We rent sets of small wheeled robots to schools and holiday workshops, where children build on them, program them and handle them roughly.
We need a new robot kit for indoor lessons, about 150 a year.

1. It stands in a case compartment 190 mm long, 160 mm wide and 115 mm high, however its wheels are turned. Mass: 750 g at most.
2. It drives at 0.3 m/s, also on part-used batteries, turns on the spot and crosses the 2 mm edge of our floor mats.
3. The drive runs on 6 V. Average draw is about 8 W in all, for 2 hours. A drive that runs flat must not end a lesson: it drives again within two minutes, without tools. Anything rechargeable charges from our USB-C chargers with the body closed.
4. One switch cuts the drive while the computer stays on. The wheels also stop if the computer shuts down. A child who holds a wheel must not burn out a motor.
5. It carries our lesson equipment:
   - Raspberry Pi 5 with cooler, 85 x 56 mm, M2.5 holes on 58 x 49, its USB and network ports in reach
   - camera, 25 x 24 mm, M2 holes on 21 x 12.5, 200 mm ribbon, facing forward
   - distance sensor, 20 x 24 mm, two M2.5 holes 16 apart, facing forward
   - finger slider, board 76.2 x 21.6 mm, 60 mm travel
   - tilt sensor, 25.4 x 17.8 mm
6. Children lift it by the body, which must hold at twice the weight that hangs on it. An adult opens it without tools.
7. Wheels that wear are renewed with hand tools and no glue.
8. It works indoors, dry, at 10 to 30 °C, and the computer must not overheat in a lesson.
9. Parts and labour: €250 each at most. Tooling: €2,000 in total. The maker is a small 3D-printing workshop. Its printers can't run flexible filament, and one person does the assembly.

## Design

## What the brief asks of the machine

I plan for 650 g, or 6.4 N. With the drive's batteries at the rear, I estimate that three quarters of it rests on the driven wheels: 2.4 N each.

The cases that size things:
- **Mat edge:** a driven wheel climbs 2 mm.
- **Lifting by the body:** about 4.9 N hangs on the cover, so it must hold 10 N.
- **Held wheel:** the motor stalls until something cuts its current.
- **Hard start:** the nose lifts.

## Layout inside 190 x 160 mm

| Question | Chosen | Rejected | Why it loses |
|---|---|---|---|
| Steering | Two driven wheels and a caster | Four driven wheels | Two more motors to pay for, and the tyres scrub in every turn |
| | | Steered front axle | Can't turn on the spot |
| Boards | One stack, laid across | Three boards in a row | 3 x 56 = 168 mm, plus 23 mm of battery holder: 191 mm before any walls |
| Supply | AA cells for the drive, lithium for the computer | One lithium pack | Needs a converter to 6 V, and flat cells end the lesson |
| Body | Printed | Moulded | One shell tool would cost several times the €2,000 |

The track is 125 mm and the caster wheel runs 93 mm ahead of the drive axle. The deck stands 31 mm above the floor. The lithium cells hang in a pit below it, whose underside clears the floor by 10.5 mm.

## Wheels and motors

A 43 mm wheel covers 135 mm a turn. A 100:1 N20 gearmotor at 220 rpm unloaded gives 0.5 m/s.

| Torque per wheel | N m |
|---|---|
| Mat edge: 4.8 N x 21.5 mm x sin 25° / 2 | 0.022 |
| Wheel slips, friction 1: 2.4 N x 21.5 mm | 0.05 |
| Motor, lasting | 0.03 |
| Motor, stalled | 0.134 |

The mat edge also needs a friction coefficient of tan 25° = 0.47. Bare printed plastic on vinyl can't be trusted to reach that, so the wheel needs rubber. The printers can't make it, so the tyre is pressed in a small mould. It stretches over a raised band on a printed hub, and six keys drive it, so a worn one comes off without glue.

The gearbox's own bushes carry the overhung wheel. Its middle is 11.3 mm from the gearbox face and the shaft's supports are 5.5 mm apart, so the front one sees 2.4 x 16.9 / 5.5 = 7.4 N. The motor's maker must confirm that load. A hand that leans on the robot loads it far more, so the axle still needs an outer support, which adds parts and cost.

In a hard start the nose rises. Two heels under the battery holder, 4 mm off the floor, stop it at about 5° and still clear the mat.

## A cover that opens by hand but carries the robot

Screws would need a tool. Latches on the cover would grow upward in the print and bend across their layers. So the springs lie in the chassis plate, where they bend along the layers.

The cover has six 4 mm pegs. The middle two locate it in slots, 4.2 mm wide fore and aft and 4.5 mm long across. Beside each corner peg a finger in the plate puts its nose into a notch in the peg. Its free length is 21.5 mm, its mean width 2.4 mm and its depth 3 mm:
- Stiffness: 3 x 3,000 x 3.5 / 21.5³ = 3.2 N/mm.
- Side force at 0.55 mm: 1.7 N.
- Pull on a 45° ramp with friction 0.35: about 3.6 N.

Four give 14 N, against the 10 N required. But the weight hangs toward the rear, so the rear pair takes about 7 N of that. Its noses also push the cover forward. Round 4.5 mm holes for the middle pegs, with 0.25 mm of play, would leave 0.3 mm of grip: 7 x 0.3 / 0.55 = 4 N. So the middle slots leave only 0.1 mm of play fore and aft, and the rear pair holds 7 x 0.45 / 0.55 = 5.7 N.

That is still short of 7 N: the rear fingers must become at least 7 / 5.7 = 1.23 times as stiff. More width also strains them more, and they must still spring back each time the cover is opened. Their width, length and grip have to be worked out together and tried in print.

## Equipment in the nose and walls

Fan, camera and distance sensor each sit on a small mount that slides up two rails behind the front wall and latches. The mounts print flat, so their latches bend along the layers too. The plain tongues of the fan and sensor mounts are 3.2 mm thick and don't enter the latch's groove, so these mounts can't go in back to front.

The slider sits behind the left wall, in a bezel 4 mm proud. The tilt sensor hangs under the roof. The USB and network ports face a 52 x 21.5 mm window on the right. The power button and charging socket show in a notch on the left.

## Power, stopping and wiring

Two 18650 cells feed the computer through a bought supply board with a USB-C charger. Four AA cells in a switched box feed only the motor board. The box stands behind the body under a sprung hook. Push the hook back and the box lifts out with the cover on; a loose loop of lead pays out.

The box switch cuts the drive alone. The motor bridges run only while the computer holds one pin high, so they also stop when its power goes. Each motor has a resettable fuse that holds 0.25 A and trips at 0.5 A: above the 0.19 A of lasting torque, below the 0.7 A of a stall at 6 V.

Motor leads rise through two slots in the deck. The camera's ribbon runs under the roof, and an open notch in the motor board lets that board come off past it. The other shell leads have plugs.

## Pieces and how they are made

| Piece | Material | Process | What that asks of the shape |
|---|---|---|---|
| Chassis | PLA | Printed deck down | Flat seat for the cover; supports under the pit's floor |
| Shell | PLA | Printed roof down | Peg bosses run into the wall at 45° |
| Rear holder | PLA | Printed on its back | Hook bends along the layers |
| Fan, camera and sensor mounts | PLA | Printed flat, fine layers | Latch and tongues lie in the plate |
| Hub, 2 | PLA | Printed axis upright | Round D bore, with crush ribs for scatter |
| Tyre, 2 | Natural rubber | Pressed round a loose core | Plates part where the lug rows meet; thin carcass strips off |
| Motor board | FR4 | Four-layer board, reflowed | 65 x 56 mm, on the computer's holes |

Motors with saddle brackets, caster, supply board, battery box, fan, sensors and screws are bought. Except in the board stack and the caster, screws form their own thread in printed holes, so there are no inserts to fit.

## Assembly and service

1. Fit the caster, then the motors and their brackets, then the wheels with their tyres.
2. Lower the supply board with its cells into the pit and screw it down from below.
3. Add the computer, latch the camera ribbon, and add the motor board.
4. Fit the rear holder and battery box, and tie the lead to the deck.
5. Fill the shell, stand it on its nose in front of the robot, plug it in, and press it on until it clicks.

## Check against the brief

The model below still lacks changes that I ask for in this text: stiffer rear fingers, current sensing on the motor board, and what the weak spots below need. It can't be released until all are in.

| Target | Verdict |
|---|---|
| 190 x 160 x 115 mm | Met: 168 x 144 x 100, with the caster swung forward |
| 750 g | Not shown: bought pieces add up to about 430 g, and solid prints would take most of the other 320 g. For 650 g the infill must be set; to be weighed |
| 0.3 m/s | Unloaded 0.5 at 6 V and 0.33 at 4 V; what drag, bridge and fuse take from that is to be worked out, then tested on part-used cells |
| Turn on the spot | Met: each wheel has its own motor, and the caster swivels right round |
| 2 mm mat edge | Torque and clearance met; grip to be tested |
| 6 V, 8 W | Estimated at 8.3 W: computer 6 W, fan 0.6 W, sensors and camera 0.7 W, drive about 1 W; to be measured |
| 2 hours | To be tested: 18.7 Wh in two 2.6 Ah cells / 8.1 W (7.3 W at 90 % efficiency) = 2.3 h |
| Drive batteries in two minutes, no tools | No tools: met; time to be tested |
| USB-C charging, body closed | Met: the plug enters by the notch, 23.6 x 10 mm |
| Drive switch; stop at shutdown | Switch: met. Shutdown: met when the computer's power goes; whether a software shutdown drops the pin is to be tested (if not, its script must), and a crash stops the wheels only once the watchdog resets the computer |
| Held wheel | Missed on part-used cells: at 6 V a stall trips the fuse (to be tested), but at 4 V it draws only 0.47 A, just under the 0.5 A trip. The motor board must sense each motor's current and switch off a stalled one; limit and delay are to be worked out, and it adds parts to the board |
| Lesson equipment | Met: boards, holes and travel as listed, ports at the window |
| Cover holds twice its load | Missed: the rear pair holds 5.7 N against 7; stiffer rear fingers are to be worked out |
| Opens without tools | Met: it lets go at about 14 N, more once stiffened; its leads must then be unplugged |
| Wheels renewed without glue | Met: the tyre is only stretched on, the hub only pressed on |
| 10 to 30 °C, cooling | Fan and grille provided; to be tested |
| €250 and €2,000 | Not costed: parts, mould and hours for 150 a year must be priced. Printed bodies, two motors and one small mould serve them; the axle supports and current sensing add to the parts |
| Built on, handled roughly | Open: the roof has no fixings, so the buyer must say what children attach; for knocks, see below |

Weak spots still open:
- PLA softens in a hot van: the buyer must say how hot; near 55 °C it needs PETG.
- The pegs grow across their layers, so a fall from a table may snap one: stronger pegs are to be worked out.
- A hand that leans on the robot loads the gearbox bushes far beyond 7 N: the axle needs an outer support.
- The open gears can pick up hair, though bracket and seat cover them but for narrow gaps, which must be closed.
- A held wheel presses the hub's bore close to PLA's limit: the new current sensing must switch the motor off before the bore gives, which is to be tested.
- In reverse the caster reaches about 12 mm past the nose.
- Without encoders, distances drift as the cells run down; whether lessons allow that is a question for the buyer.

design.py (build123d, millimetres) builds the pieces and their assembly, and ends with product, the parts list, where each made piece names the folder of its shop programs. Its other words: bodies: what moves as one, the first standing still; joins: how the copies of a body hold; joints: a tree, each at 0 in the pose drawn; stops: copies that meet at the end of a range; followers: pushed along until they touch; rolls: how it runs on the floor; cables: drawn only; order: each copy with the way it comes from, and how far; show: about six seconds of the product at work; comes_out: pulls right out; along: threaded on before the wire is fixed; in_place: wound, tied or threaded where it sits; limbs: a latch, tab or flap that bends as part of its piece; yearly: how many are made in a year; spec: the ratings, loads, sizes and flows of such a product; turn: leaves its place by turning; drives: what moves each axis. Part 1 of 2:

FILE: design.py
"""A printed two-wheel learning rover. x points forward, y to its left, z up."""
import math

from build123d import *


# ---- Stance. Heights named _Z stand on the floor; heights named _H stand on the deck, the top of the chassis plate.
DECK_Z = 31
WHEEL_D, WHEEL_W, WHEEL_GAP = 43, 19, 1
AXLE_X, AXLE_Z = -40.5, WHEEL_D / 2
SIDES = (1, -1)  # left, right

# ---- Printed holes and play
SLIDE_PLAY = 0.25
PILOT_M2, PILOT_M25, CLEAR_M25, CLEAR_M3 = 1.6, 2.0, 2.9, 3.6
PILOT_DEPTH = 7
BOSS_D = 6

# ---- Shell
BODY_L, BODY_W, CORNER_R = 132, 104, 7
SHELL_H, WALL, ROOF_T, ROOF_CHAMFER, INNER_CHAMFER = 69, 2.5, 2.4, 3, 1.5
CEILING_H = SHELL_H - ROOF_T
ROOF_BLEND, EDGE_BLEND, BEZEL_BLEND = 2.5, 0.7, 1
CREASE_H, NOSE_LEAN, TAIL_LEAN = 33, 3.5, 1.5
WINDOW_X, WINDOW_H, WINDOW_SIZE, WINDOW_R = 6, 18.5, (52, 21.5), 3.5
TRIM_PROUD, TRIM_R = 1.8, 0.5
BAR_X, BAR_TOP_H, BAR_PITCH, BAR_W, BAR_LENGTHS = -6, 51.5, 6, 2.4, (31.5, 22, 13)
RIB_X, RIB_H, RIB_PITCH, RIB_W, RIB_RISE, RIB_SLANT, RIB_COUNT = -39.5, 29.7, 7.3, 2.8, 13.2, 21, 3
NAMEPLATE_Y, NAMEPLATE_H, NAMEPLATE_SIZE, NAMEPLATE_PROUD = -21.8, 11, (41, 8), 1.5
EYE_H, EYE_D = 50.5, 12.6
FAN_Y, GRILLE_SLOT, GRILLE_PITCH, GRILLE_COUNT = -31, (20, 3), 4.7, 5
SENSOR_Y = 29.5
POCKET_STEPS = ((18.5, 20), (18.5, 25.5), (22.5, 27), (22.5, 52), (26.5, 53.5), (26.5, 65.5))  # width, height
SLIDER_X, SLIDER_H = -3, 29
BEZEL_SIZE, BEZEL_PROUD, BEZEL_CHAMFER, BEZEL_SLOT = (80, 30), 4, 1.5, (69, 8.4)
NOTCH_X, NOTCH_W, NOTCH_TOP_H = 14.8, 23.6, 10
DIMPLE_X, DIMPLE_Y, DIMPLE_PITCH, DIMPLE_D, DIMPLE_DEPTH, DIMPLE_COUNT = -55, 26.5, 11, 8, 0.6, 3
PEG_X, PEG_PITCH, PEG_Y, PEG_D, PEG_PROUD, PEG_TIP = -0.5, 53, 48, 4, 4, 0.8
PEG_PLACES = [(PEG_X + k * PEG_PITCH, side * PEG_Y) for k in (-1, 0, 1) for side in SIDES]
PEG_BOSS_W, PEG_BOSS_H, PEG_FLOAT, PEG_FIT, PEG_ROOT = 4.8, 8, 0.45, 0.1, 0.3
LEAD_NOTCH_Y, LEAD_NOTCH = 39.5, (7, 5)  # way in for the AA lead
CHANNEL_X, CHANNEL_L, CHANNEL_W, CHANNEL_DEPTH, CHANNEL_LIP = 30, 12, 17, 5, 2  # ribbon channel
CRADLE_X, CRADLE_Y, CRADLE_BOSS_H = -32, 14, 6  # accelerometer cradle
LIP_LAP, LIP_PLAY, LIP_GAP, LIP_SWING = 2, 0.2, 8, 5  # the slider's board is tucked behind a lip at its rear end and swung in
RIB_T = 1.6

# ---- Detents: beside each corner peg a tapered spring finger in the chassis plate lies, unbent, in a notch of the peg.
DETENTS = [(x, y, math.copysign(1, x), math.copysign(1, y)) for x, y in PEG_PLACES if x != PEG_X]  # place, and the ways outward
DETENT_L, DETENT_ROOT, DETENT_TIP, DETENT_NOSE, DETENT_SLOT = 24, 2.65, 2.1, 3, 1.45
FLARE_L, FLARE_W, FLARE_R = 2.5, 1, 7  # the peg also bends the finger up and down, so its root flares into the plate
DETENT_GRIP, DETENT_LAND, DETENT_PLAY, DETENT_INNER = 0.55, 0.6, 0.1, 0.8

# ---- Slide-in mounts run up a pair of rails: a plain tongue on one edge, a tongue and a latch on the other
MOUNT_TOP_H = 65.5
TONGUE_T, TONGUE_W, TONGUE_L, LEAD_IN, RAIL_PLAY = 2.4, 2.5, 6, 0.8, 0.15
KEYED_T = 3.2  # a plain tongue so thick can't enter the latch's groove
NUB_R, NUB_H, NUB_INSETS = 1, 0.3, (3, 23)  # 0.05 tight across the groove
FINGER_W, FINGER_L, BARB, BARB_L = 1.5, 18, 0.9, 3.5  # 0.6 % strain going in
RAIL_L = TONGUE_L + FINGER_L + 2.5
TAIL_L, TAIL_STEP, PINCH_L, PINCH_GAP, GRIP_W, LATCH_RELIEF = 44, 1.8, 10, 2.8, 6, 0.5
FAN_MOUNT_X, FAN_MOUNT_W, FAN_MOUNT_L, FAN_MOUNT_T, FAN_THROAT_D, SILL_W, SILL_REACH = 36.6, 30, 30, 6.4, 26, 29, 26
CAMERA_MOUNT_X, CAMERA_MOUNT_W, CAMERA_MOUNT_L, CAMERA_POST_D, CAMERA_POST_H, LENS_WINDOW = 59.8, 25, 25, 4.2, 3, 9.4
SENSOR_MOUNT_X, SENSOR_MOUNT_W, SENSOR_MOUNT_L, SENSOR_MOUNT_T = 53.2, 23.8, 46.5, 4.8
SENSOR_H, FENCE_H, FENCE_L = 57.5, 3, 33.5

# ---- Chassis
PLATE_T = 3
PIT_X, PIT_L, PIT_W, PIT_DEPTH, PIT_WALL, PIT_R = 5, 59, 85, 20.5, 2, 2
BUTTON_GAP_W, BUTTON_GAP_DEPTH = 11, 10
FOOT_BOSS_D, FOOT_BOSS_H, HEAD_BORE_D, HEAD_BORE_DEPTH = 8.8, 6, 5.6, 3
SPACER_FRONT_X, SPACER_W, SPACER_T = 63, 47, 4.5
CASTER_SLOT_L = 7  # takes casters with other hole pitches
PAD_T, PAD_L, PAD_INNER_Y, PAD_STEP_Y, PAD_NECK_L = 3, 29.5, 27, 44.5, 25
GUARD_T, GUARD_DEPTH, GUARD_OUTER_Y = 2, 12.5, 51
WIRE_SLOT_Y, WIRE_SLOT = 19, (13, 6)
TIE_X, TIE_BRIDGE, TIE_SLOT = -43, 3, (3.2, 2)  # anchor for the AA lead

# ---- Rear holder
HOLDER_WALL, HOLDER_FOOT_H, HOLDER_RIM, HOLDER_TALL, HOLDER_CHEEK, HOLDER_BACK_W, HOLDER_BACK_T = 2, -12, 20, 44, 10, 36, 3
TAB_Y, TAB_W, TAB_L, TAB_SCREW = 14, 10, 12, 7
HOOK_W, HOOK_LAP, HOOK_PLAY, HOOK_H = 10, 1.6, 0.3, 2.6
HEEL_Z, HEEL_T, HEEL_R = 4, 4, 3

# ---- Wheel
HUB_D, HUB_CHAMFER, DISH_D, DISH_DEPTH = 31.5, 0.4, 24, 1
DOT_SIZE, DOT_CIRCLE_D, DOT_COUNT = (1.5, 1.2), 27, 36
BORE_PLAY, BORE_DEPTH = 0.1, 7.6  # the bore's floor stops the wheel short of the chassis
CRUSH, CRUSH_D, CRUSH_ANGLE, CRUSH_START, FLAT_GRIP = 0.1, 1, 45, 3.5, 0.05
KEY_COUNT, KEY_W, KEY_L, KEY_H = 6, 4, 6, 1
CARCASS_D, TYRE_STRETCH = 39, 0.8
BAND_D, BEAD_W = 35.5, 3
LUG_COUNT, LUG_W, LUG_FLANK, LUG_SWEEP, LUG_OVERLAP, LUG_SHOULDER, LUG_CROWN, LUG_PHASE = 13, 2.9, 21, 5.2, 0.4, 0.9, 0.4, -5

# ---- N20 gearmotor and its saddle bracket
MOTOR_W, MOTOR_T, GEARBOX_L, CAN_L, GEAR_PLATE_T = 12, 10, 9, 15, 0.8
SHAFT_D, SHAFT_FLAT, SHAFT_L, BUSH_D, BUSH_L = 3, 2.5, 9.27, 3.9, 0.6
MOTOR_TAB_PITCH, MOTOR_TAB_L = 7, 2
BRACKET_WALL, BRACKET_LIP, BRACKET_L, EAR_PITCH, EAR_BACK, EAR_T = 1.4, 0.8, 13.5, 21, 10.5, 1.5
MOTOR_Y = BODY_W / 2 - BRACKET_LIP
PAD_DROP = DECK_Z - PLATE_T - PAD_T - AXLE_Z  # pad face above the axle

SWIVEL_X, TRAIL, ROLLER_D, ROLLER_W, ROLLER_PIN_D = 59, 6.5, 21, 6, 3
FORK_X, FORK_AF, FORK_TOP_Z, FORK_SEAM_Z, FORK_KNEE_Z, FORK_FOOT_Z, FORK_TAPER = 51.4, 24, 22.5, 18.6, 7.6, 4.8, 2.6
FORK_TAB_X, FORK_TAB_W, FORK_PLAY = 67, 16, 0.6
RACE_D, RACE_T, STEM_D = 14, 0.9, 5
CASTER_PLATE_X, CASTER_PLATE, CASTER_PLATE_Z, CASTER_PLATE_T, CASTER_SCREW_Y = 56, (11, 40), 26, 1, 16

# ---- Board stack, in the Raspberry Pi's frame: x along the board toward its ports, y toward its header
PCB_T = 1.6
PI_L, PI_W, PI_R, PORT_OVERHANG, CARD_OVERHANG = 85, 56, 3, 2.5, 2
HAT_L, HOLE_EDGE, HOLE_PITCH, HOLE_D = 65, 3.5, (58, 49), 2.7  # Raspberry Pi HAT pattern
STACK_HOLES = [(HOLE_EDGE + i * HOLE_PITCH[0], HOLE_EDGE + j * HOLE_PITCH[1]) for i in (0, 1) for j in (0, 1)]
STACK_MID = ((PI_L + PORT_OVERHANG - CARD_OVERHANG) / 2, PI_W / 2)  # card and ports clear the middle pegs alike
FOOT_HOLES = [(x, STACK_MID[1] + side * HOLE_PITCH[1] / 2) for x in (24, 75) for side in SIDES]
FOOT_L, SPACER_L, STANDOFF_L, STANDOFF_AF, STUD_L, TAPPED_L = 12, 5, 16, 4.5, 5, 7
SUPPLY_Z = DECK_Z - PIT_DEPTH + FOOT_BOSS_H + FOOT_L + SPACER_L
PI_Z = SUPPLY_Z + PCB_T + SPACER_L
HAT_Z = PI_Z + PCB_T + STANDOFF_L
HEADER_AT, PIN_PITCH, PIN_COUNT, PIN_W, HEADER_BASE, PIN_H, PIN_TAIL = (32.5, 52.5), 2.54, 20, 0.64, 2.5, 8.5, 1.6
SPRING_PINS = {2: "5 V", 4: "5 V", 6: "ground", 9: "ground", 3: "SDA", 5: "SCL"}  # the header's pins that the supply board meets
NETWORK_Y, NETWORK_SIZE, USB_YS, USB_SIZE = 10.2, (21.3, 16, 13.5), (29.1, 47), (17.5, 14.5, 15.6)
RIBBON_AT, RIBBON_SOCKET, RIBBON_NOTCH_X, RIBBON_NOTCH = (54.9, 11.5), (3, 15.5, 4), 53.5, (9, 20)
COOLER_PINS, COOLER_BASE_H, COOLER_TOP_H, BLOWER_AT, BLOWER_W = ((3.5, 9.5), (61.5, 46.5)), 2.4, 12.5, (45, 34.3), 28
CELL_D, CELL_L, CELL_PITCH, CELL_DROP, CELL_BOX, CELL_ROOM = 18.4, 65, 19.4, 10.7, (77.7, 40.2, 15), 70  # 18650
CELL_BAY, CELL_LIP, BUTTON_Y, CHARGE_Y = 18.7, 0.4, 32, 42.5
TERMINAL_X, TERMINAL_STEP, TERMINAL_Y, TERMINAL_PITCH, TERMINAL_SIZE, TERMINAL_ENTRY = 10.5, 8.5, 5, 3.5, (7, 7.6, 9), 3
TERMINALS = {name: (TERMINAL_X + k * TERMINAL_STEP, TERMINAL_Y) for k, name in enumerate(("M1", "M2", "6V", "M3", "M4"))}
SENSOR_SOCKET_AT, BUS_SOCKET_AT, FAN_SOCKET_AT = (12, 43), (12, 34), (56, 43)
PH_PITCH, PH_W, PH_H, PH_PLUG_H, PH_WALL = 2, 4.5, 6, 7, 0.6  # JST PH
SH_SIZE, SH_PLUG, SH_FLOOR = (6, 2.9, 4.2), (5, 1.9, 5), 1.2  # JST SH, four ways
PLUG_GRIP = 0.06
LEAD_D, HARNESS_D, BUS_D, RIBBON_T = 1.2, 1, 0.8, 0.3
TIE_W, TIE_T, TIE_HEAD = 2.5, 1, (4.5, 4.5, 3.6)

# ---- AA box
AA_BOX, AA_WALL, AA_BAY = (64.5, 69, 19), 1.5, 58
AA_D, AA_L, AA_PITCH, AA_AXIS = 14.3, 50.3, 15.2, 8.8  # IEC LR6
CONTACT_T, CONTACT_W, PIP_H = 0.4, 11, 1
COIL_H = AA_BAY - 2 * CONTACT_T - PIP_H - AA_L
AA_BAY_Y = (AA_WALL - AA_BOX[1] / 2, AA_WALL - AA_BOX[1] / 2 + AA_BAY)
AA_SWITCH_AT, AA_SWITCH, AA_EXIT_Z = (0, 30), (11, 4, 4.5), 11
AA_PLAY, AA_GAP = 0.15, 0.4

# ---- Units in the shell, at their catalogue sizes
FAN_W, FAN_T, FAN_HOLES = 30, 10, 24
CAMERA_BOARD, CAMERA_HOLES, CAMERA_TOP, LENS_BLOCK, LENS_H = (25, 24, 1), (21, 12.5), 14.5, 8.5, 5
SENSOR_BOARD, SENSOR_HOLES, SENSOR_TOP = (20, 24), 16, 2.5
SLIDER_BOARD, SLIDER_HOLES, POT, SLIDER_TRAVEL, BEZEL_SKIN = (76.2, 21.6), (38.1, 16.5), (75, 9, 6.5), 60, 1.5
LEVER, KNOB_LIFT, KNOB_BASE, KNOB_TIP, KNOB_H = (4, 1.2), 6.5, (8.5, 7), (3.5, 5.5), 10
SLIDER_Y = BODY_W / 2 + BEZEL_PROUD - BEZEL_SKIN - POT[2]  # face of the slider's board
SLIDER_SCREW = (-SLIDER_HOLES[0] / 2, -SLIDER_HOLES[1] / 2)  # in line with the port window, through which it is driven
TILT_BOARD, TILT_HOLES = (25.4, 17.8), (20.3, 12.7)

# ---- ISO 7045 heads (diameter, height), ISO 10511 nut (thread, across flats, hexagon, height), ISO 7089 washer
PAN_HEADS, LOCK_NUT, WASHER = {2: (4, 1.6), 2.5: (5, 2.1), 3: (5.6, 2.4)}, (3, 5.5, 2.4, 4), (3.2, 7, 0.5)

ON_BASE = (Align.CENTER, Align.CENTER, Align.MIN)
HANGING = (Align.CENTER, Align.CENTER, Align.MAX)
CUT = Mode.SUBTRACT


def block(xs, ys, zs, mode=Mode.ADD):
    """A box between two values of each of x, y and z, in the part being built."""
    with Locations(tuple(sum(span) / 2 for span in (xs, ys, zs))):
        Box(*(abs(span[1] - span[0]) for span in (xs, ys, zs)), mode=mode)


def about(middle, width):
    return middle - width / 2, middle + width / 2


def front_plane(x, y=0, h=0):
    """Faces forward: its x runs to the robot's left, its y up."""
    return Plane((x, y, h), x_dir=(0, 1, 0), z_dir=(1, 0, 0))


def side_plane(side, y, x=0, h=0):
    """Faces out of the left (1) or right (-1) side, its y up."""
    return Plane((x, side * y, h), x_dir=(-side, 0, 0), z_dir=(0, side, 0))


def stack(z):
    """The Raspberry Pi's frame at a height."""
    return Location(Plane((PIT_X - STACK_MID[1], STACK_MID[0], z), x_dir=(0, -1, 0), z_dir=(0, 0, 1)))


def header_pin(number):
    """Where a pin of the Raspberry Pi's 40-pin header stands."""
    column, row = divmod(number - 1, 2)
    return HEADER_AT[0] + (column - (PIN_COUNT - 1) / 2) * PIN_PITCH, HEADER_AT[1] + (row - 0.5) * PIN_PITCH


FAN_SEAT = front_plane(FAN_MOUNT_X, FAN_Y, MOUNT_TOP_H)
SENSOR_SEAT = front_plane(SENSOR_MOUNT_X, SENSOR_Y, MOUNT_TOP_H)
CAMERA_SEAT = Plane((CAMERA_MOUNT_X, 0, MOUNT_TOP_H), x_dir=(0, -1, 0), z_dir=(-1, 0, 0))
# Width, side of the latch (toward the roomy middle of the shell) and plain tongue of each mount; the camera keys its own mount
FAN_EDGES, CAMERA_EDGES, SENSOR_EDGES = (FAN_MOUNT_W, 1, KEYED_T), (CAMERA_MOUNT_W, 1, TONGUE_T), (SENSOR_MOUNT_W, -1, KEYED_T)
SEATS = ((FAN_SEAT, FAN_EDGES), (CAMERA_SEAT, CAMERA_EDGES), (SENSOR_SEAT, SENSOR_EDGES))


# ======== Printed pieces

def shell_section(height, inset):
    """The shell's plan at a height; above the crease its nose and tail lean in."""
    lean = min(max(height - CREASE_H, 0) / (SHELL_H - ROOF_CHAMFER - CREASE_H), 1)
    nose, tail = NOSE_LEAN * lean, TAIL_LEAN * lean
    with BuildSketch(Plane.XY.offset(height)) as plan:
        with Locations(((tail - nose) / 2, 0)):
            RectangleRounded(BODY_L - nose - tail - 2 * inset, BODY_W - 2 * inset, CORNER_R - inset)
    return plan.sketch


def detent_profile(x, y, fore, play=0):
    """A detent's nose beside the peg at x, y, with ramps of 45 degrees; with play, the notch that it lies in."""
    tip, root = PEG_D / 2 - DETENT_GRIP - play, PEG_D / 2 + PEG_FLOAT
    with BuildSketch(Plane((x, y, -PLATE_T / 2), x_dir=(fore, 0, 0), z_dir=(0, -fore, 0))) as profile:
        Polygon((tip, -DETENT_LAND / 2), (root, tip - root - DETENT_LAND / 2), (root, root - tip + DETENT_LAND / 2), (tip, DETENT_LAND / 2), align=None)
    return profile.sketch


def make_shell():
    outer_y, inner_y, inner_x = BODY_W / 2, BODY_W / 2 - WALL, BODY_L / 2 - WALL
    right_wall, left_wall = side_plane(-1, outer_y), side_plane(1, outer_y, SLIDER_X, SLIDER_H)
    outside = [shell_section(*row) for row in ((0, 0), (CREASE_H, 0), (SHELL_H - ROOF_CHAMFER, 0), (SHELL_H, ROOF_CHAMFER))]
    inside = [shell_section(*row) for row in ((0, WALL), (CREASE_H, WALL), (CEILING_H - INNER_CHAMFER, WALL), (CEILING_H, WALL + INNER_CHAMFER))]
    notches = [detent_profile(x, y, fore, DETENT_PLAY) for x, y, fore, _ in DETENTS]
    with BuildPart() as shell:
        loft(outside, ruled=True)
        fillet([edge for edge in shell.edges().group_by(Axis.Z)[-3]], ROOF_BLEND)
        loft(inside, ruled=True, mode=CUT)

        # Pegs, each on a round-nosed boss that runs out into the wall at 45 degrees; the corner pegs have a notch within the plate
        reach = inner_y - PEG_Y + PEG_BOSS_W / 2
        with Locations(PEG_PLACES):
            Cylinder(PEG_BOSS_W / 2, PEG_BOSS_H + reach, align=ON_BASE)
        for x, y in PEG_PLACES:
            side = math.copysign(1, y)
            block(about(x, PEG_BOSS_W), (y, side * inner_y), (0, PEG_BOSS_H + reach))
            with BuildSketch(front_plane(x, side * inner_y, PEG_BOSS_H + reach)):
                Polygon((0, 0), (-side * reach, 0), (-side * reach, -reach), align=None)
            extrude(amount=PEG_BOSS_W / 2, both=True, mode=CUT)
        with Locations(PEG_PLACES):
            Cylinder(PEG_D / 2, PLATE_T + PEG_PROUD, align=HANGING)
            Cone(PEG_D / 2, PEG_D / 2 + PEG_ROOT, PEG_ROOT, align=HANGING)
        chamfer(shell.edges().group_by(Axis.Z)[0], PEG_TIP)
        for notch in notches:
            extrude(notch, PEG_D / 2, both=True, mode=CUT)

        # Right wall: three bars, three slanted ribs, port window
        with BuildSketch(right_wall):
            for k, length in enumerate(BAR_LENGTHS):
                with Locations((BAR_X + length / 2, BAR_TOP_H - k * BAR_PITCH)):
                    RectangleRounded(length, BAR_W, TRIM_R)
            shift = RIB_RISE / 2 * math.tan(math.radians(RIB_SLANT))
            with Locations((RIB_X, RIB_H)), GridLocations(RIB_PITCH, 0, RIB_COUNT, 1):
                Polygon(*[(u * RIB_W / 2 - v * shift, v * RIB_RISE / 2) for u, v in ((-1, -1), (1, -1), (1, 1), (-1, 1))], align=None)
        extrude(amount=TRIM_PROUD)
        chamfer(shell.edges().group_by(Axis.Y)[0], TRIM_R / 2)
        with BuildSketch(right_wall), Locations((WINDOW_X, WINDOW_H)):
            RectangleRounded(*WINDOW_SIZE, WINDOW_R)
        extrude(amount=-WALL - reach, mode=CUT)
        fillet(shell.edges(Select.LAST).group_by(Axis.Y)[0], EDGE_BLEND)

        # Left wall: slider bezel with its slot; behind it a pocket, four pads and a lip for the board; notch for the power button and charging plug
        with BuildSketch(left_wall):
            RectangleRounded(*BEZEL_SIZE, 2)
        extrude(amount=BEZEL_PROUD)
        fillet(shell.edges(Select.LAST).group_by(Axis.Y)[0], BEZEL_BLEND)
        chamfer(shell.edges().group_by(Axis.Y)[-1], BEZEL_CHAMFER)
        slider_seat = side_plane(1, SLIDER_Y, SLIDER_X, SLIDER_H)
        back, end = SLIDER_Y - PCB_T - LIP_PLAY, SLIDER_X - SLIDER_BOARD[0] / 2
        lip_xs, lip_ys, lip_h = (end - SLIDE_PLAY - RIB_T, end + LIP_LAP), (back - RIB_T, back), (SLIDER_H - SLIDER_BOARD[1] / 2, CEILING_H)
        block((lip_xs[0], end - SLIDE_PLAY), (back, inner_y), lip_h)
        block(lip_xs, lip_ys, lip_h)
        block(lip_xs, (back - RIB_T, back + LIP_PLAY), about(SLIDER_H, LIP_GAP), CUT)
        with Locations(slider_seat):
            with GridLocations(*SLIDER_HOLES, 2, 2):
                Cylinder(BOSS_D / 2, inner_y - SLIDER_Y, align=ON_BASE)
            Box(POT[0] + 4 * SLIDE_PLAY, POT[1] + 2 * SLIDE_PLAY, POT[2] + 0.2, align=ON_BASE, mode=CUT)
            with Locations(SLIDER_SCREW):
                Cylinder(PILOT_M25 / 2, PILOT_DEPTH, align=ON_BASE, mode=CUT)
            Box(*BEZEL_SLOT, POT[2] + BEZEL_SKIN, align=ON_BASE, mode=CUT)
        block(about(NOTCH_X, NOTCH_W), (inner_y, outer_y), (0, NOTCH_TOP_H), CUT)

        # Front: nameplate, grille, camera opening, stepped sensor pocket
        with BuildSketch(front_plane(BODY_L / 2, NAMEPLATE_Y, NAMEPLATE_H)):
            RectangleRounded(*NAMEPLATE_SIZE, TRIM_R)
        extrude(amount=NAMEPLATE_PROUD)
        chamfer(shell.edges().group_by(Axis.X)[-1], TRIM_R / 2)
        with BuildSketch(front_plane(BODY_L / 2)):
            with Locations((FAN_Y, EYE_H)), GridLocations(0, GRILLE_PITCH, 1, GRILLE_COUNT):
                Rectangle(*GRILLE_SLOT)
            Polygon(*[(SENSOR_Y + w / 2, h) for w, h in POCKET_STEPS], *[(SENSOR_Y - w / 2, h) for w, h in POCKET_STEPS[::-1]], align=None)
        extrude(amount=-NOSE_LEAN - WALL - INNER_CHAMFER, mode=CUT)
        with BuildSketch(front_plane(BODY_L / 2, 0, EYE_H)):
            Circle(EYE_D / 2)
        extrude(amount=-NOSE_LEAN - WALL - INNER_CHAMFER, mode=CUT)
        fillet(shell.edges(Select.LAST).sort_by(Axis.X)[-1], EDGE_BLEND)

        # Rails for the three mounts, tied to the walls by webs; a window in one of each pair takes the barb
        rail_out, rail_h = TONGUE_W + RAIL_PLAY + RIB_T, (MOUNT_TOP_H - RAIL_L, CEILING_H)
        for seat, (width, hand, plain_t) in SEATS:
            with Locations(seat):
                for side, thick in ((hand, TONGUE_T), (-hand, plain_t)):
                    block((side * (width / 2 + SLIDE_PLAY), side * (width / 2 + rail_out)), (-RAIL_L, CEILING_H - MOUNT_TOP_H), (-RIB_T, thick + SLIDE_PLAY + RIB_T))
        duct_y = FAN_Y + FAN_W / 2 + 2 * SLIDE_PLAY
        block((FAN_MOUNT_X, CAMERA_MOUNT_X - TONGUE_T), (duct_y, duct_y + RIB_T), rail_h)
        block((SENSOR_MOUNT_X, SENSOR_MOUNT_X + RIB_T), (SENSOR_Y + SENSOR_MOUNT_W / 2 + rail_out, inner_y), rail_h)
        for seat, (width, hand, plain_t) in SEATS:
            with Locations(seat):
                for side, thick in ((hand, TONGUE_T), (-hand, plain_t)):
                    block((0, side * (width / 2 + TONGUE_W + RAIL_PLAY)), (-RAIL_L, 0.2), (0, thick + SLIDE_PLAY), CUT)
                block((0, hand * (width / 2 + rail_out)), about(BARB_L / 2 - TONGUE_L - FINGER_L, BARB_L + 0.4), (0, TONGUE_T + SLIDE_PLAY), CUT)

        # Under the roof: ribbon channel and accelerometer cradle
        with BuildSketch(front_plane(CHANNEL_X, 0, CEILING_H)):
            inner, outer = CHANNEL_W / 2, CHANNEL_W / 2 + RIB_T
            Polygon((inner, 0), (inner, CHANNEL_LIP - CHANNEL_DEPTH + 1), (inner - CHANNEL_LIP, 1 - CHANNEL_DEPTH), (inner - CHANNEL_LIP, -CHANNEL_DEPTH), (outer, -CHANNEL_DEPTH), (outer, 0), align=None)
            mirror(about=Plane.YZ)
        extrude(amount=CHANNEL_L / 2, both=True)
        with Locations((CRADLE_X, CRADLE_Y, CEILING_H - CRADLE_BOSS_H)):
            with GridLocations(*TILT_HOLES, 2, 2):
                Cylinder(BOSS_D / 2, CRADLE_BOSS_H, align=ON_BASE)
                Cylinder(PILOT_M25 / 2, PILOT_DEPTH, align=ON_BASE, mode=CUT)
            with GridLocations(0, TILT_BOARD[1] + 2 * SLIDE_PLAY + RIB_T, 1, 2):
                block(about(0, TILT_BOARD[0]), about(0, RIB_T), (-PCB_T, CRADLE_BOSS_H))

        # Three shallow dimples in the roof; a notch in the rear rim for the AA lead
        with Locations((DIMPLE_X, DIMPLE_Y, SHELL_H)), GridLocations(0, DIMPLE_PITCH, 1, DIMPLE_COUNT):
            Cylinder(DIMPLE_D / 2, DIMPLE_DEPTH, align=HANGING, mode=CUT)
        block((-BODY_L / 2, -inner_x), about(LEAD_NOTCH_Y, LEAD_NOTCH[0]), (0, LEAD_NOTCH[1]), CUT)
    return shell.part


def make_chassis():
    under, pit_rear, pit_front = -PLATE_T, *about(PIT_X, PIT_L)
    noses = [detent_profile(x, y, fore) for x, y, fore, _ in DETENTS]
    with BuildPart() as chassis:
        with BuildSketch():
            RectangleRounded(BODY_L, BODY_W, CORNER_R)
        extrude(amount=-PLATE_T)

        # Pit for the lithium cells, with four counterbored bosses for the board stack
        with BuildSketch(), Locations((PIT_X, 0)):
            RectangleRounded(PIT_L, PIT_W, PIT_R)
        extrude(amount=-PIT_DEPTH)
        chamfer(chassis.edges().group_by(Axis.Z)[0], 0.5)
        block(about(PIT_X, PIT_L - 2 * PIT_WALL), about(0, PIT_W - 2 * PIT_WALL), (PIT_WALL - PIT_DEPTH, 0), CUT)
        with Locations([stack(-PIT_DEPTH) * Pos(at) for at in FOOT_HOLES]):
            Cylinder(FOOT_BOSS_D / 2, FOOT_BOSS_H, align=ON_BASE)
            Cylinder(CLEAR_M25 / 2, FOOT_BOSS_H, align=ON_BASE, mode=CUT)
            Cylinder(HEAD_BORE_D / 2, HEAD_BORE_DEPTH, align=ON_BASE, mode=CUT)

        # Notch in the left edge, and a gap in the pit's wall for the power button
        notch, notch_ys = about(NOTCH_X, NOTCH_W), (PIT_W / 2 - PIT_WALL, BODY_W / 2)
        block(notch, notch_ys, (under, 0), CUT)
        block((notch[0], notch[0] + BUTTON_GAP_W), notch_ys, (-BUTTON_GAP_DEPTH, 0), CUT)

        # Caster spacer, with a pocket for the caster's plate and two slots for its screws
        block((pit_front, SPACER_FRONT_X), about(0, SPACER_W), (under - SPACER_T, under))
        block(about(CASTER_PLATE_X, CASTER_PLATE[0] + 2 * SLIDE_PLAY), about(0, CASTER_PLATE[1] + 2 * SLIDE_PLAY), (under - SPACER_T, CASTER_PLATE_Z + CASTER_PLATE_T - DECK_Z), CUT)
        with BuildSketch(), Locations((CASTER_PLATE_X, 0)), GridLocations(0, 2 * CASTER_SCREW_Y, 1, 2):
            SlotOverall(CASTER_SLOT_L, CLEAR_M3, rotation=90)
        extrude(amount=-PLATE_T - SPACER_T, mode=CUT)

        # Motor pads, each with a seat that keys the gearbox, two pilot holes and a guard wall in front
        for side in SIDES:
            block((pit_rear - PAD_L, pit_rear), (side * PAD_INNER_Y, side * PAD_STEP_Y), (under - PAD_T, under))
            block((pit_rear - PAD_NECK_L, pit_rear), (side * PAD_STEP_Y, side * GUARD_OUTER_Y), (under - PAD_T, under))
            block((pit_rear - GUARD_T, pit_rear), (side * (PIT_W / 2 - PIT_R / 4), side * GUARD_OUTER_Y), (-GUARD_DEPTH, under))
            block((pit_rear - GUARD_T / 2, pit_rear + PIT_WALL), (side * (PIT_W / 2 - PIT_R), side * PIT_W / 2), (-GUARD_DEPTH, under))
            block(about(AXLE_X, MOTOR_W + 2 * SLIDE_PLAY), (side * PAD_INNER_Y, side * GUARD_OUTER_Y), (under - PAD_T, AXLE_Z + MOTOR_T / 2 - DECK_Z), CUT)
            with Locations((AXLE_X, side * (MOTOR_Y - EAR_BACK))), GridLocations(EAR_PITCH, 0, 2, 1):
                Hole(PILOT_M25 / 2, PLATE_T + PAD_T)

        # Through the plate: peg holes, wire slots, slots for a cable tie, screws of the rear holder
        with BuildSketch():
            with Locations((AXLE_X, 0)), GridLocations(0, 2 * WIRE_SLOT_Y, 1, 2):
                SlotOverall(*WIRE_SLOT)
            with Locations((TIE_X, 0)), GridLocations(0, TIE_BRIDGE + TIE_SLOT[1], 1, 2):
                Rectangle(*TIE_SLOT)
            with Locations((TAB_SCREW - BODY_L / 2, 0)), GridLocations(0, 2 * TAB_Y, 1, 2):
                Circle(CLEAR_M25 / 2)
        extrude(amount=-PLATE_T, mode=CUT)
        for x, y in PEG_PLACES:
            # The middle pair locates the shell, in slots that are close fore and aft and looser across
            play, slack = (PEG_FIT, SLIDE_PLAY - PEG_FIT) if x == PEG_X else (PEG_FLOAT, 0)
            radius = PEG_D / 2 + play
            with Locations(*[(x, y + shift) for shift in ((-slack, slack) if slack else (0,))]):
                CounterSinkHole(radius, radius + PEG_ROOT, PLATE_T, 90)

        # Detents: a slot round each finger, which lies along the layers, with a flared root and a nose on its tip
        face, end, knee = PEG_D / 2 + PEG_FLOAT, DETENT_NOSE / 2, FLARE_L - DETENT_L
        finger = ((face - FLARE_W, -DETENT_L), (face, knee), (face, end), (face + DETENT_TIP, end), (face + DETENT_ROOT, knee), (face + DETENT_ROOT + FLARE_W, -DETENT_L))
        room = ((face + DETENT_ROOT + DETENT_SLOT, -DETENT_L), (face + DETENT_ROOT + DETENT_SLOT, end + DETENT_SLOT / 2), (DETENT_INNER, end + DETENT_SLOT / 2), (DETENT_INNER, -DETENT_L))
        for (x, y, fore, side), nose in zip(DETENTS, noses):
            with BuildSketch() as slot:
                Polygon(*[(x + fore * u, y + side * v) for u, v in finger + room], align=None)
                fillet(slot.vertices().sort_by_distance((x + fore * (face + DETENT_ROOT / 2), y + side * knee, 0))[:2], FLARE_R)
            extrude(amount=PLATE_T, dir=(0, 0, -1), mode=CUT)
            extrude(nose, DETENT_NOSE / 2, both=True)
    return chassis.part


def make_rear_holder():
    depth, width = AA_BOX[2] + 2 * AA_GAP, AA_BOX[0] + 2 * AA_GAP
    tab_h = -HOLDER_FOOT_H - PLATE_T
    with BuildPart() as holder:
        # Tray with two cheeks and a back; the corners stay low
        with BuildSketch(Plane.XZ):
            rear = -depth - HOLDER_BACK_T
            Polygon((-AA_GAP, 0), (-AA_GAP, HOLDER_TALL), (-HOLDER_CHEEK, HOLDER_TALL), (-depth + HOLDER_WALL, HOLDER_RIM), (rear, HOLDER_RIM), (rear, 0), align=None)
        extrude(amount=width / 2 + HOLDER_WALL, both=True)
        block((-depth, 0), about(0, width), (HOLDER_WALL, HOLDER_TALL), CUT)
        block((rear, -depth), about(0, HOLDER_BACK_W), (0, HOLDER_TALL))
        fillet(holder.edges().filter_by(Axis.X).group_by(Axis.Z)[-1].group_by(Axis.X)[0].sort_by(Axis.Y)[-1], 5)

        # Beside the switch the back runs on as a hook over the box; a thumb pushes it back with 7 N
        ledge, tip = HOLDER_WALL + AA_BOX[1] + HOOK_PLAY, AA_GAP + HOOK_LAP - depth
        with BuildSketch(Plane.XZ.offset(HOLDER_BACK_W / 2)):
            Polygon((rear, HOLDER_TALL), (-depth, HOLDER_TALL), (-depth, ledge), (tip, ledge), (tip, ledge + 0.4), (-depth, ledge + HOOK_H), (rear, ledge + HOOK_H), align=None)
        extrude(amount=-HOOK_W)

        # Two heels, clear of the floor, keep the nose from rising more than 5 degrees in a hard start
        heel = HEEL_Z - DECK_Z - HOLDER_FOOT_H
        for side in SIDES:
            with BuildSketch(Plane.XZ.offset(side * (width / 2 + HOLDER_WALL - HEEL_T / 2))) as runner:
                Polygon((rear, 0), (rear, heel), (rear + 2.5 * HEEL_R, heel), (-HOLDER_WALL, 0), align=None)
                fillet(runner.vertices().group_by(Axis.Y)[0], HEEL_R)
            extrude(amount=HEEL_T / 2, both=True)

        # Front wall and two tabs, under the chassis plate
        block((-AA_GAP, 0), about(0, width + 2 * HOLDER_WALL), (0, HOLDER_WALL))
        block((0, HOLDER_WALL), about(0, width + 2 * HOLDER_WALL), (0, tab_h))
        with GridLocations(0, width + HOLDER_WALL, 1, 2):
            block((-AA_GAP, 0), about(0, HOLDER_WALL), (0, tab_h))
        with GridLocations(0, 2 * TAB_Y, 1, 2):
            block((0, TAB_L), about(0, TAB_W), (0, tab_h))
            with Locations((TAB_SCREW, 0, tab_h)):
                Cylinder(PILOT_M25 / 2, PILOT_DEPTH, align=HANGING, mode=CUT)
    return holder.part


def rail_edges(width, hand, plain_t, step, grip_top=None):
    """Both edges of a slide-in mount. The latch's tail stands `step` further out below the rail; it is pinched against a grip, or against the mount itself, and pulled."""
    half, edge, barb = width / 2, width / 2 + TONGUE_W, -TONGUE_L - FINGER_L
    inner, knee = edge - FINGER_W, -RAIL_L - 1
    latch = ((0, 0), (0, -TONGUE_L), (inner, -TONGUE_L), (inner, knee - LEAD_IN), (inner + step, knee - LEAD_IN - step), (inner + step, -TAIL_L), (edge + step, -TAIL_L), (edge + step, knee - step), (edge, knee),
             (edge, barb), (edge + BARB, barb), (edge + BARB, barb + LEAD_IN), (edge, barb + BARB_L), (edge, -LEAD_IN), (edge - LEAD_IN, 0))
    with BuildPart() as edges:
        with BuildSketch():
            Polygon(*[(hand * u, v) for u, v in dict.fromkeys(latch)], align=None)
        extrude(amount=TONGUE_T, dir=(0, 0, 1))
        with BuildSketch():
            Polygon(*[(-hand * u, v) for u, v in ((half, 0), (half, -RAIL_L), (edge, -RAIL_L), (edge, -LEAD_IN), (edge - LEAD_IN, 0))], align=None)
        extrude(amount=plain_t, dir=(0, 0, 1))
        block((hand * (inner + step), hand * (edge + step)), (-TAIL_L, PINCH_L - TAIL_L), (0, KEYED_T))
        if grip_top:
            block(about(hand * (inner + step - PINCH_GAP - GRIP_W / 2), GRIP_W), (-TAIL_L, grip_top), (0, KEYED_T))

        # Three nubs press the tongues on one wall of their grooves, so that the mount can't rock
        middle = half + TONGUE_W / 2
        with Locations((hand * middle, -NUB_INSETS[0], TONGUE_T + NUB_H - NUB_R), *[(-hand * middle, -inset, plain_t + NUB_H - NUB_R) for inset in NUB_INSETS]):
            Sphere(NUB_R)
    return edges.part


def relieve_edge(width, hand, length, thick):
    """A mount that runs on below its rail is cut back behind the latch, so that the barb swings clear of its window."""
    block((hand * (width / 2 - LATCH_RELIEF), hand * width / 2), (-length, BARB_L - TONGUE_L - FINGER_L), (0, thick), CUT)


def make_fan_mount():
    edges = rail_edges(*FAN_EDGES, TAIL_STEP, -FAN_MOUNT_L)
    length = FAN_MOUNT_L + SLIDE_PLAY + RIB_T
    with BuildPart() as mount:
        add(edges)
        block(about(0, FAN_MOUNT_W), (-length, 0), (0, FAN_MOUNT_T))
        relieve_edge(*FAN_EDGES[:2], length, FAN_MOUNT_T)
        with Locations((0, EYE_H - MOUNT_TOP_H, FAN_MOUNT_T)):
            Hole(FAN_THROAT_D / 2)
            with GridLocations(FAN_HOLES, FAN_HOLES, 2, 2):
                Hole(PILOT_M25 / 2)

        # A sill reaches to the front wall, so that the fan draws through the grille; its leads leave by the cut corner
        half = SILL_W / 2
        with BuildSketch(Plane.XZ.offset(FAN_MOUNT_L + SLIDE_PLAY)):
            Polygon((-half, FAN_MOUNT_T), (half - FAN_T, FAN_MOUNT_T), (half, FAN_MOUNT_T + FAN_T), (half, SILL_REACH), (-half, SILL_REACH), align=None)
        extrude(amount=RIB_T)
    return mount.part


def make_camera_mount():
    edges = rail_edges(*CAMERA_EDGES, 0, -CAMERA_MOUNT_L)
    with BuildPart() as mount:
        add(edges)
        block(about(0, CAMERA_MOUNT_W), (-CAMERA_MOUNT_L, 0), (0, TONGUE_T))
        with Locations((0, EYE_H - MOUNT_TOP_H)):
            Box(LENS_WINDOW, LENS_WINDOW, TONGUE_T, align=ON_BASE, mode=CUT)
            with Locations((0, CAMERA_HOLES[1] / 2)), GridLocations(*CAMERA_HOLES, 2, 2):
                Cylinder(CAMERA_POST_D / 2, TONGUE_T + CAMERA_POST_H, align=ON_BASE)
                Hole(PILOT_M2 / 2)
    return mount.part


def make_sensor_mount():
    edges = rail_edges(*SENSOR_EDGES, TAIL_STEP)
    screws = SENSOR_H - MOUNT_TOP_H
    bay_top = screws + SENSOR_TOP + 2 * SLIDE_PLAY
    with BuildPart() as mount:
        add(edges)
        block(about(0, SENSOR_MOUNT_W), (-SENSOR_MOUNT_L, 0), (0, SENSOR_MOUNT_T))
        # Fence round three sides of the sensor's board
        block(about(0, SENSOR_MOUNT_W), (-FENCE_L, bay_top + RIB_T), (SENSOR_MOUNT_T, SENSOR_MOUNT_T + FENCE_H))
        block(about(0, SENSOR_MOUNT_W - 2 * RIB_T), (-FENCE_L, bay_top), (SENSOR_MOUNT_T, SENSOR_MOUNT_T + FENCE_H), CUT)
        relieve_edge(*SENSOR_EDGES[:2], SENSOR_MOUNT_L, SENSOR_MOUNT_T + FENCE_H)
        with Locations((0, screws, SENSOR_MOUNT_T)), GridLocations(SENSOR_HOLES, 0, 2, 1):
            Hole(PILOT_M25 / 2)
            Cylinder(HEAD_BORE_D / 2, FENCE_H, align=ON_BASE, mode=CUT)  # the screw heads pass the fence and seat on the board
    return mount.part


def wheel_rim(shrink=0):
    """Section of the hub's rim about the wheel's middle: a raised band between two seats for the tyre's beads."""
    half, bead_r, band_r = WHEEL_W / 2, (HUB_D - shrink) / 2, (BAND_D - shrink) / 2
    with BuildSketch(Plane.XZ) as section:
        Polygon((0, 0), (band_r, 0), (band_r, half - BEAD_W - band_r + bead_r), (bead_r, half - BEAD_W), (bead_r, half), (0, half), align=None)
        mirror(about=Plane.XZ)
    return section.sketch


def make_hub():
    rim = Pos(0, 0, WHEEL_W / 2) * wheel_rim()
    bore_r, rib_r = SHAFT_D / 2 + BORE_PLAY, (SHAFT_D + CRUSH_D) / 2 - CRUSH
    with BuildPart() as hub:
        revolve(rim, Axis.Z)
        chamfer(hub.edges().group_by(Axis.Z)[0] + hub.edges().group_by(Axis.Z)[-1], HUB_CHAMFER)

        # Dished face inside a ring of dots
        with Locations((0, 0, WHEEL_W)):
            Cone(DISH_D / 2 - DISH_DEPTH, DISH_D / 2, DISH_DEPTH, align=HANGING, mode=CUT)
        with BuildSketch(Plane.XY.offset(WHEEL_W)), PolarLocations(DOT_CIRCLE_D / 2, DOT_COUNT):
            RectangleRounded(*DOT_SIZE, 0.4)
        extrude(amount=-DISH_DEPTH, mode=CUT)

        # D bore for the N20 shaft, with a lead-in: the flat carries the torque
        with BuildSketch():
            Circle(bore_r)
            with Locations((0, SHAFT_FLAT - SHAFT_D / 2 - FLAT_GRIP)):
                Rectangle(2 * bore_r, bore_r, align=(Align.CENTER, Align.MIN), mode=CUT)
        extrude(amount=BORE_DEPTH, mode=CUT)
        Cone(bore_r + 0.4, 0, bore_r + 0.4, align=ON_BASE, mode=CUT)

        # Two pointed ribs, which the shaft crushes, press it on the flat: 0.2 tight across, twice the print's scatter
        with Locations((0, 0, CRUSH_START)), PolarLocations(rib_r, 2, 270 - CRUSH_ANGLE, 2 * CRUSH_ANGLE, endpoint=True):
            Cylinder(CRUSH_D / 2, BORE_DEPTH - CRUSH_START, align=ON_BASE)
            Cone(0, CRUSH_D / 2, CRUSH_D, align=HANGING)

        # Pockets for the tyre's keys
        with Locations((0, 0, WHEEL_W / 2)), PolarLocations(BAND_D / 2, KEY_COUNT):
            Box(2 * (KEY_H + SLIDE_PLAY), KEY_W + SLIDE_PLAY, KEY_L + SLIDE_PLAY, mode=CUT)
    return hub.part


def lug_angles(side):
    return [LUG_PHASE + (k + (side < 0) / 2) * 360 / LUG_COUNT for k in range(LUG_COUNT)]


def make_tyre():
    half, carcass_r, tread_r = WHEEL_W / 2, CARCASS_D / 2, WHEEL_D / 2
    rim = wheel_rim(TYRE_STRETCH)
    with BuildPart() as tyre:
        # Two staggered rows of slanted lugs with sloping flanks, a crowned top and bevelled shoulders
        for side in SIDES:
            edge, apex = side * half, -side * LUG_OVERLAP
            for angle in lug_angles(side):
                for radius in (carcass_r - 1, tread_r):
                    width = LUG_W + 2 * (tread_r - radius) * math.tan(math.radians(LUG_FLANK))
                    with BuildSketch(Plane.YZ.rotated((0, 0, angle)).offset(radius)):
                        Polygon(((LUG_SWEEP - width) / 2, edge), ((LUG_SWEEP + width) / 2, edge), ((width - LUG_SWEEP) / 2, apex), ((-width - LUG_SWEEP) / 2, apex), align=None)
                loft(ruled=True)
        with BuildSketch(Plane.XZ):
            shoulders = [(tread_r - LUG_CROWN, side * (half - LUG_SHOULDER)) for side in SIDES]
            with BuildLine():
                Polyline(shoulders[0], (carcass_r - 0.1, half), (carcass_r - 1, half), (carcass_r - 1, -half), (carcass_r - 0.1, -half), shoulders[1])
                ThreePointArc(shoulders[1], (tread_r, 0), shoulders[0])
            make_face()
        revolve(axis=Axis.Z, mode=Mode.INTERSECT)

        # A thin carcass, which strips off its mould; its beads hug the hub's band, and keys drive it
        Cylinder(carcass_r, WHEEL_W)
        revolve(rim, Axis.Z, mode=CUT)
        with PolarLocations(BAND_D / 2, KEY_COUNT):
            Box(2 * KEY_H, KEY_W, KEY_L)
    return tyre.part


def make_motor_board():
    with BuildPart() as board:
        with BuildSketch() as outline:
            Rectangle(HAT_L, PI_W, align=Align.MIN)
            fillet(outline.vertices(), PI_R)
            # An open notch, so that the board goes on and off past the latched camera ribbon
            with Locations((RIBBON_NOTCH_X, 0)):
                RectangleRounded(RIBBON_NOTCH[0], 2 * RIBBON_NOTCH[1], 2, mode=CUT)
            with Locations(STACK_HOLES):
                Circle(HOLE_D / 2, mode=CUT)
        extrude(amount=PCB_T)
    return board.part


# ======== Bought units: drive

def make_gearbox():
    """Open spur gearbox; the shaft points along z from the faceplate."""
    clusters, middle = ((3.6, 2.2), (-3.6, -2.2)), -5.2
    with BuildPart() as gearbox:
        for z in (0, middle, GEAR_PLATE_T - GEARBOX_L):
            with BuildSketch(Plane.XY.offset(z)):
                RectangleRounded(MOTOR_W, MOTOR_T, 0.6)
        extrude(amount=-GEAR_PLATE_T)
        with Locations((3.9, -3.2), (-3.9, 3.2)):
            Cylinder(1, GEARBOX_L, align=HANGING)
        for (x, y), level in zip(clusters, (-3, -4.1)):
            with Locations((x, y)):
                Cylinder(1.1, GEARBOX_L, align=HANGING)
            with Locations((x, y, level), (x, y, level - 3.2)):
                Cylinder(2.3, 0.7, align=HANGING)
        Cylinder(BUSH_D / 2, BUSH_L, align=ON_BASE)
        with Locations((0, 0, BUSH_L)):
            Cylinder(SHAFT_D / 2 + 0.02, BUSH_L - middle + GEAR_PLATE_T, align=HANGING, mode=CUT)
        with GridLocations(9, 0, 2, 1):
            Cylinder(0.8, GEAR_PLATE_T, align=HANGING, mode=CUT)
    return gearbox.part

def make_motor_can():
    with BuildPart() as can:
        with BuildSketch(Plane.XY.offset(-GEARBOX_L)):
            Circle(MOTOR_W / 2)
            Rectangle(MOTOR_W, MOTOR_T, mode=Mode.INTERSECT)
        extrude(amount=-CAN_L)
        with Locations((0, 0, -GEARBOX_L - CAN_L)):
            Cylinder(2.5, 1.2, align=HANGING)
            with GridLocations(MOTOR_TAB_PITCH, 0, 2, 1):
                Box(0.3, 1.5, MOTOR_TAB_L, align=HANGING)
    return can.part


def make_suppressor():
    """Disc capacitor whose legs lie against the motor's two tabs."""
    leg_x = MOTOR_TAB_PITCH / 2 - 0.4
    with BuildPart() as capacitor:
        with Locations((0, 2.8, -0.7)):
            Cylinder(2, 1.8)
        fillet(capacitor.edges().filter_by(GeomType.CIRCLE), 0.6)
        with BuildSketch():
            Polygon((leg_x - 0.25, -0.7), (leg_x + 0.25, -0.7), (leg_x + 0.25, 3), (0, 3), (0, 2.5), (leg_x - 0.25, 2.5), align=None)
            mirror(about=Plane.YZ)
        extrude(amount=0.25, both=True)
    return capacitor.part


def make_motor_shaft():
    with BuildPart() as shaft:
        with Locations((0, 0, SHAFT_L)):
            Cylinder(SHAFT_D / 2, SHAFT_L + 6, align=HANGING)
        chamfer(shaft.edges().sort_by(Axis.Z)[-1], 0.3)
        block(about(0, SHAFT_D), (SHAFT_FLAT - SHAFT_D / 2, SHAFT_D), (2 * BUSH_L, SHAFT_L), CUT)
        with Locations((0, 0, -GEAR_PLATE_T - 0.1)):
            Cylinder(3, 1.8, align=HANGING)  # output gear
    return shaft.part


def make_motor_bracket():
    """Saddle in the motor's frame, in which y points to the floor."""
    room = MOTOR_W + 0.2
    with BuildPart() as bracket:
        block(about(0, room + 2 * BRACKET_WALL), (-PAD_DROP, MOTOR_T / 2 + BRACKET_WALL), (-BRACKET_L, BRACKET_LIP))
        fillet(bracket.edges().filter_by(Axis.Z).group_by(Axis.Y)[-1], BRACKET_WALL)
        ears = Plane((0, -PAD_DROP, -EAR_BACK), x_dir=(1, 0, 0), z_dir=(0, 1, 0))
        with BuildSketch(ears):
            SlotCenterToCenter(EAR_PITCH, BOSS_D)
            with GridLocations(EAR_PITCH, 0, 2, 1):
                Circle(HOLE_D / 2, mode=CUT)
        extrude(amount=EAR_T)
        block(about(0, room), about(0, MOTOR_T), (-GEARBOX_L - 0.05, 0.05), CUT)
        with BuildSketch():
            Circle(room / 2)
            Rectangle(room, room, align=(Align.CENTER, Align.MAX))
            Rectangle(room, MOTOR_T, mode=Mode.INTERSECT)
        extrude(amount=-BRACKET_L, mode=CUT)
        with BuildSketch(), Locations((0, -PAD_DROP)):
            SlotCenterToCenter(2 * PAD_DROP, BUSH_D + 0.5, rotation=90)
        extrude(amount=BRACKET_LIP, mode=CUT)
    return bracket.part


def make_caster_plate():
    """Mounting plate, stem and swivel race; the origin is on the floor under the swivel."""
    with BuildPart() as plate:
        with BuildSketch(Plane.XY.offset(CASTER_PLATE_Z)), Locations((CASTER_PLATE_X - SWIVEL_X, 0)):
            RectangleRounded(*CASTER_PLATE, 2)
            with GridLocations(0, 2 * CASTER_SCREW_Y, 1, 2):
                Circle(1.7, mode=CUT)
        extrude(amount=CASTER_PLATE_T)
        with Locations((0, 0, FORK_TOP_Z)):
            Cylinder(RACE_D / 2, RACE_T, align=ON_BASE)
            Cylinder(STEM_D / 2 - 0.1, CASTER_PLATE_Z - FORK_TOP_Z, align=ON_BASE)
            Cylinder(STEM_D / 2, 0.6, align=HANGING)
    return plate.part


def make_caster_fork():
    middle, seam = FORK_X - SWIVEL_X, 0.3
    rows = ((FORK_FOOT_Z, FORK_TAPER), (FORK_KNEE_Z, 0), (FORK_SEAM_Z - seam, 0), (FORK_SEAM_Z, seam))
    axle = Plane((-TRAIL, 0, ROLLER_D / 2), z_dir=(0, 1, 0))
    with BuildPart() as fork:
        for z, inset in rows:
            with BuildSketch(Plane.XY.offset(z)), Locations((middle, 0)):
                RegularPolygon(FORK_AF / 2 - inset, 8, major_radius=False, rotation=22.5)
        loft(ruled=True)
        block((-TRAIL, FORK_AF), about(0, ROLLER_W + 2 * FORK_PLAY), (0, FORK_SEAM_Z), CUT)
        with BuildSketch(Plane.XY.offset(FORK_SEAM_Z)), Locations((middle, 0)):
            RegularPolygon(FORK_AF / 2, 8, major_radius=False, rotation=22.5)
            Rectangle(FORK_TAB_X - FORK_X, FORK_TAB_W, align=(Align.MIN, Align.CENTER))
        extrude(amount=FORK_TOP_Z - FORK_SEAM_Z)
        with Locations(axle):
            Cylinder(ROLLER_D / 2 + FORK_PLAY, ROLLER_W + 2 * FORK_PLAY, mode=CUT)
            Cylinder(ROLLER_PIN_D / 2, ROLLER_W + 2 * FORK_PLAY)
            with Locations((0, 0, ROLLER_W / 2 + 0.1), (0, 0, -ROLLER_W / 2 - FORK_PLAY)):
                Cylinder(ROLLER_PIN_D, FORK_PLAY - 0.1, align=ON_BASE)
        with Locations((0, 0, FORK_TOP_Z)):
            Cylinder(STEM_D / 2 + 0.05, 0.7, align=HANGING, mode=CUT)
    return fork.part


def make_caster_wheel():
    with BuildPart() as wheel:
        Cylinder(ROLLER_D / 2, ROLLER_W)
        fillet(wheel.edges().filter_by(GeomType.CIRCLE), 0.8)
        for side in SIDES:
            with BuildSketch(Plane.XY.offset(side * ROLLER_W / 2)):
                for radius, mode in ((8.4, Mode.ADD), (7.6, CUT), (6.4, Mode.ADD), (4, CUT)):
                    Circle(radius, mode=mode)
            extrude(amount=-side * 0.8, mode=CUT)
        Hole(ROLLER_PIN_D / 2 + 0.05)
    return wheel.part


# ======== Bought units: board stack

def bare_board(holes):
    with BuildSketch() as outline:
        RectangleRounded(PI_L, PI_W, PI_R, align=Align.MIN)
        with Locations(holes):
            Circle(HOLE_D / 2, mode=CUT)
    return outline.sketch


def make_supply_board():
    outline = bare_board(STACK_HOLES + FOOT_HOLES)
    with BuildPart() as board:
        extrude(outline, PCB_T)
        with Locations((0, 0, PCB_T)):
            with Locations((30, 16), (44, 16)):
                Box(7, 7, 3, align=ON_BASE)  # coils of charger and converter
            with Locations((30, 27), (44, 27), (58, 30), (70, 20)):
                Box(4, 4, 1, align=ON_BASE)  # charger, converter, gauge, protection
            with Locations([header_pin(number) for number in SPRING_PINS]):
                Cylinder(0.9, SPACER_L - PIN_TAIL, align=ON_BASE)  # spring pins, as pressed in by the header's tails
    return board.part


def make_power_button():
    with BuildPart() as button:
        block((0.3, 3.8), about(0, 6), (-6, 0))
        with Locations(Plane((0.3, 0, -3), z_dir=(-1, 0, 0))):
            Cylinder(1.7, 3, align=ON_BASE)
    return button.part


def make_charging_socket():
    """USB-C receptacle."""
    with BuildPart() as socket:
        with BuildSketch(front_plane(-1, 0, 1.6)):
            RectangleRounded(9, 3.2, 1.2)
        extrude(amount=7.3)
        with BuildSketch(front_plane(-1, 0, 1.6)):
            RectangleRounded(8.4, 2.6, 1)
            Rectangle(6.7, 0.7, mode=CUT)
        extrude(amount=6.2, mode=CUT)
    return socket.part


def make_stack_spacer():
    with BuildPart() as spacer:
        Cylinder(2.5, SPACER_L, align=ON_BASE)
        Hole(2.5 / 2)
    return spacer.part


def make_cell_holder():
    with BuildPart() as holder:
        Box(*CELL_BOX, align=HANGING)
        with BuildSketch(front_plane(0, 0, -CELL_DROP)), GridLocations(CELL_PITCH, 0, 2, 1):
            Circle(CELL_BAY / 2)
            Rectangle(CELL_D - 2 * CELL_LIP, CELL_D, align=(Align.CENTER, Align.MAX))  # the walls clip round each cell
        extrude(amount=CELL_ROOM / 2, both=True, mode=CUT)
    return holder.part


def make_cell_contact():
    """A bowed leaf on the holder's end wall; z points to the cell, 0.2 into it."""
    bow = (CELL_ROOM - CELL_L) / 2 + 0.2
    with BuildPart() as contact:
        with BuildSketch(Plane.XZ):
            Polygon((-6, 0), (-4.5, 0), (-1.5, bow - CONTACT_T), (1.5, bow - CONTACT_T), (4.5, 0), (6, 0),
                    (6, CONTACT_T), (4.7, CONTACT_T), (1.7, bow), (-1.7, bow), (-4.7, CONTACT_T), (-6, CONTACT_T), align=None)
        extrude(amount=3, both=True)
    return contact.part


def make_cell(diameter, length, pip_d):
    with BuildPart() as cell:
        Cylinder(diameter / 2, length - 1.2, align=ON_BASE)
        chamfer(cell.edges().filter_by(GeomType.CIRCLE), 0.4)
        Cylinder(pip_d / 2, length, align=ON_BASE)
    return cell.part


def make_lithium_cell():
    return make_cell(CELL_D, CELL_L, 6.6)


def make_standoff(length=STANDOFF_L):
    """Hexagon M2.5 standoff: tapped at the top, its stud below z = 0."""
    with BuildPart() as standoff:
        with BuildSketch():
            RegularPolygon(STANDOFF_AF / 2, 6, major_radius=False)
        extrude(amount=length)
        Cylinder(2.5 / 2, STUD_L, align=HANGING)
        with Locations((0, 0, length)):
            Cylinder(2.5 / 2, TAPPED_L, align=HANGING, mode=CUT)
    return standoff.part


def make_stack_foot():
    return make_standoff(FOOT_L)
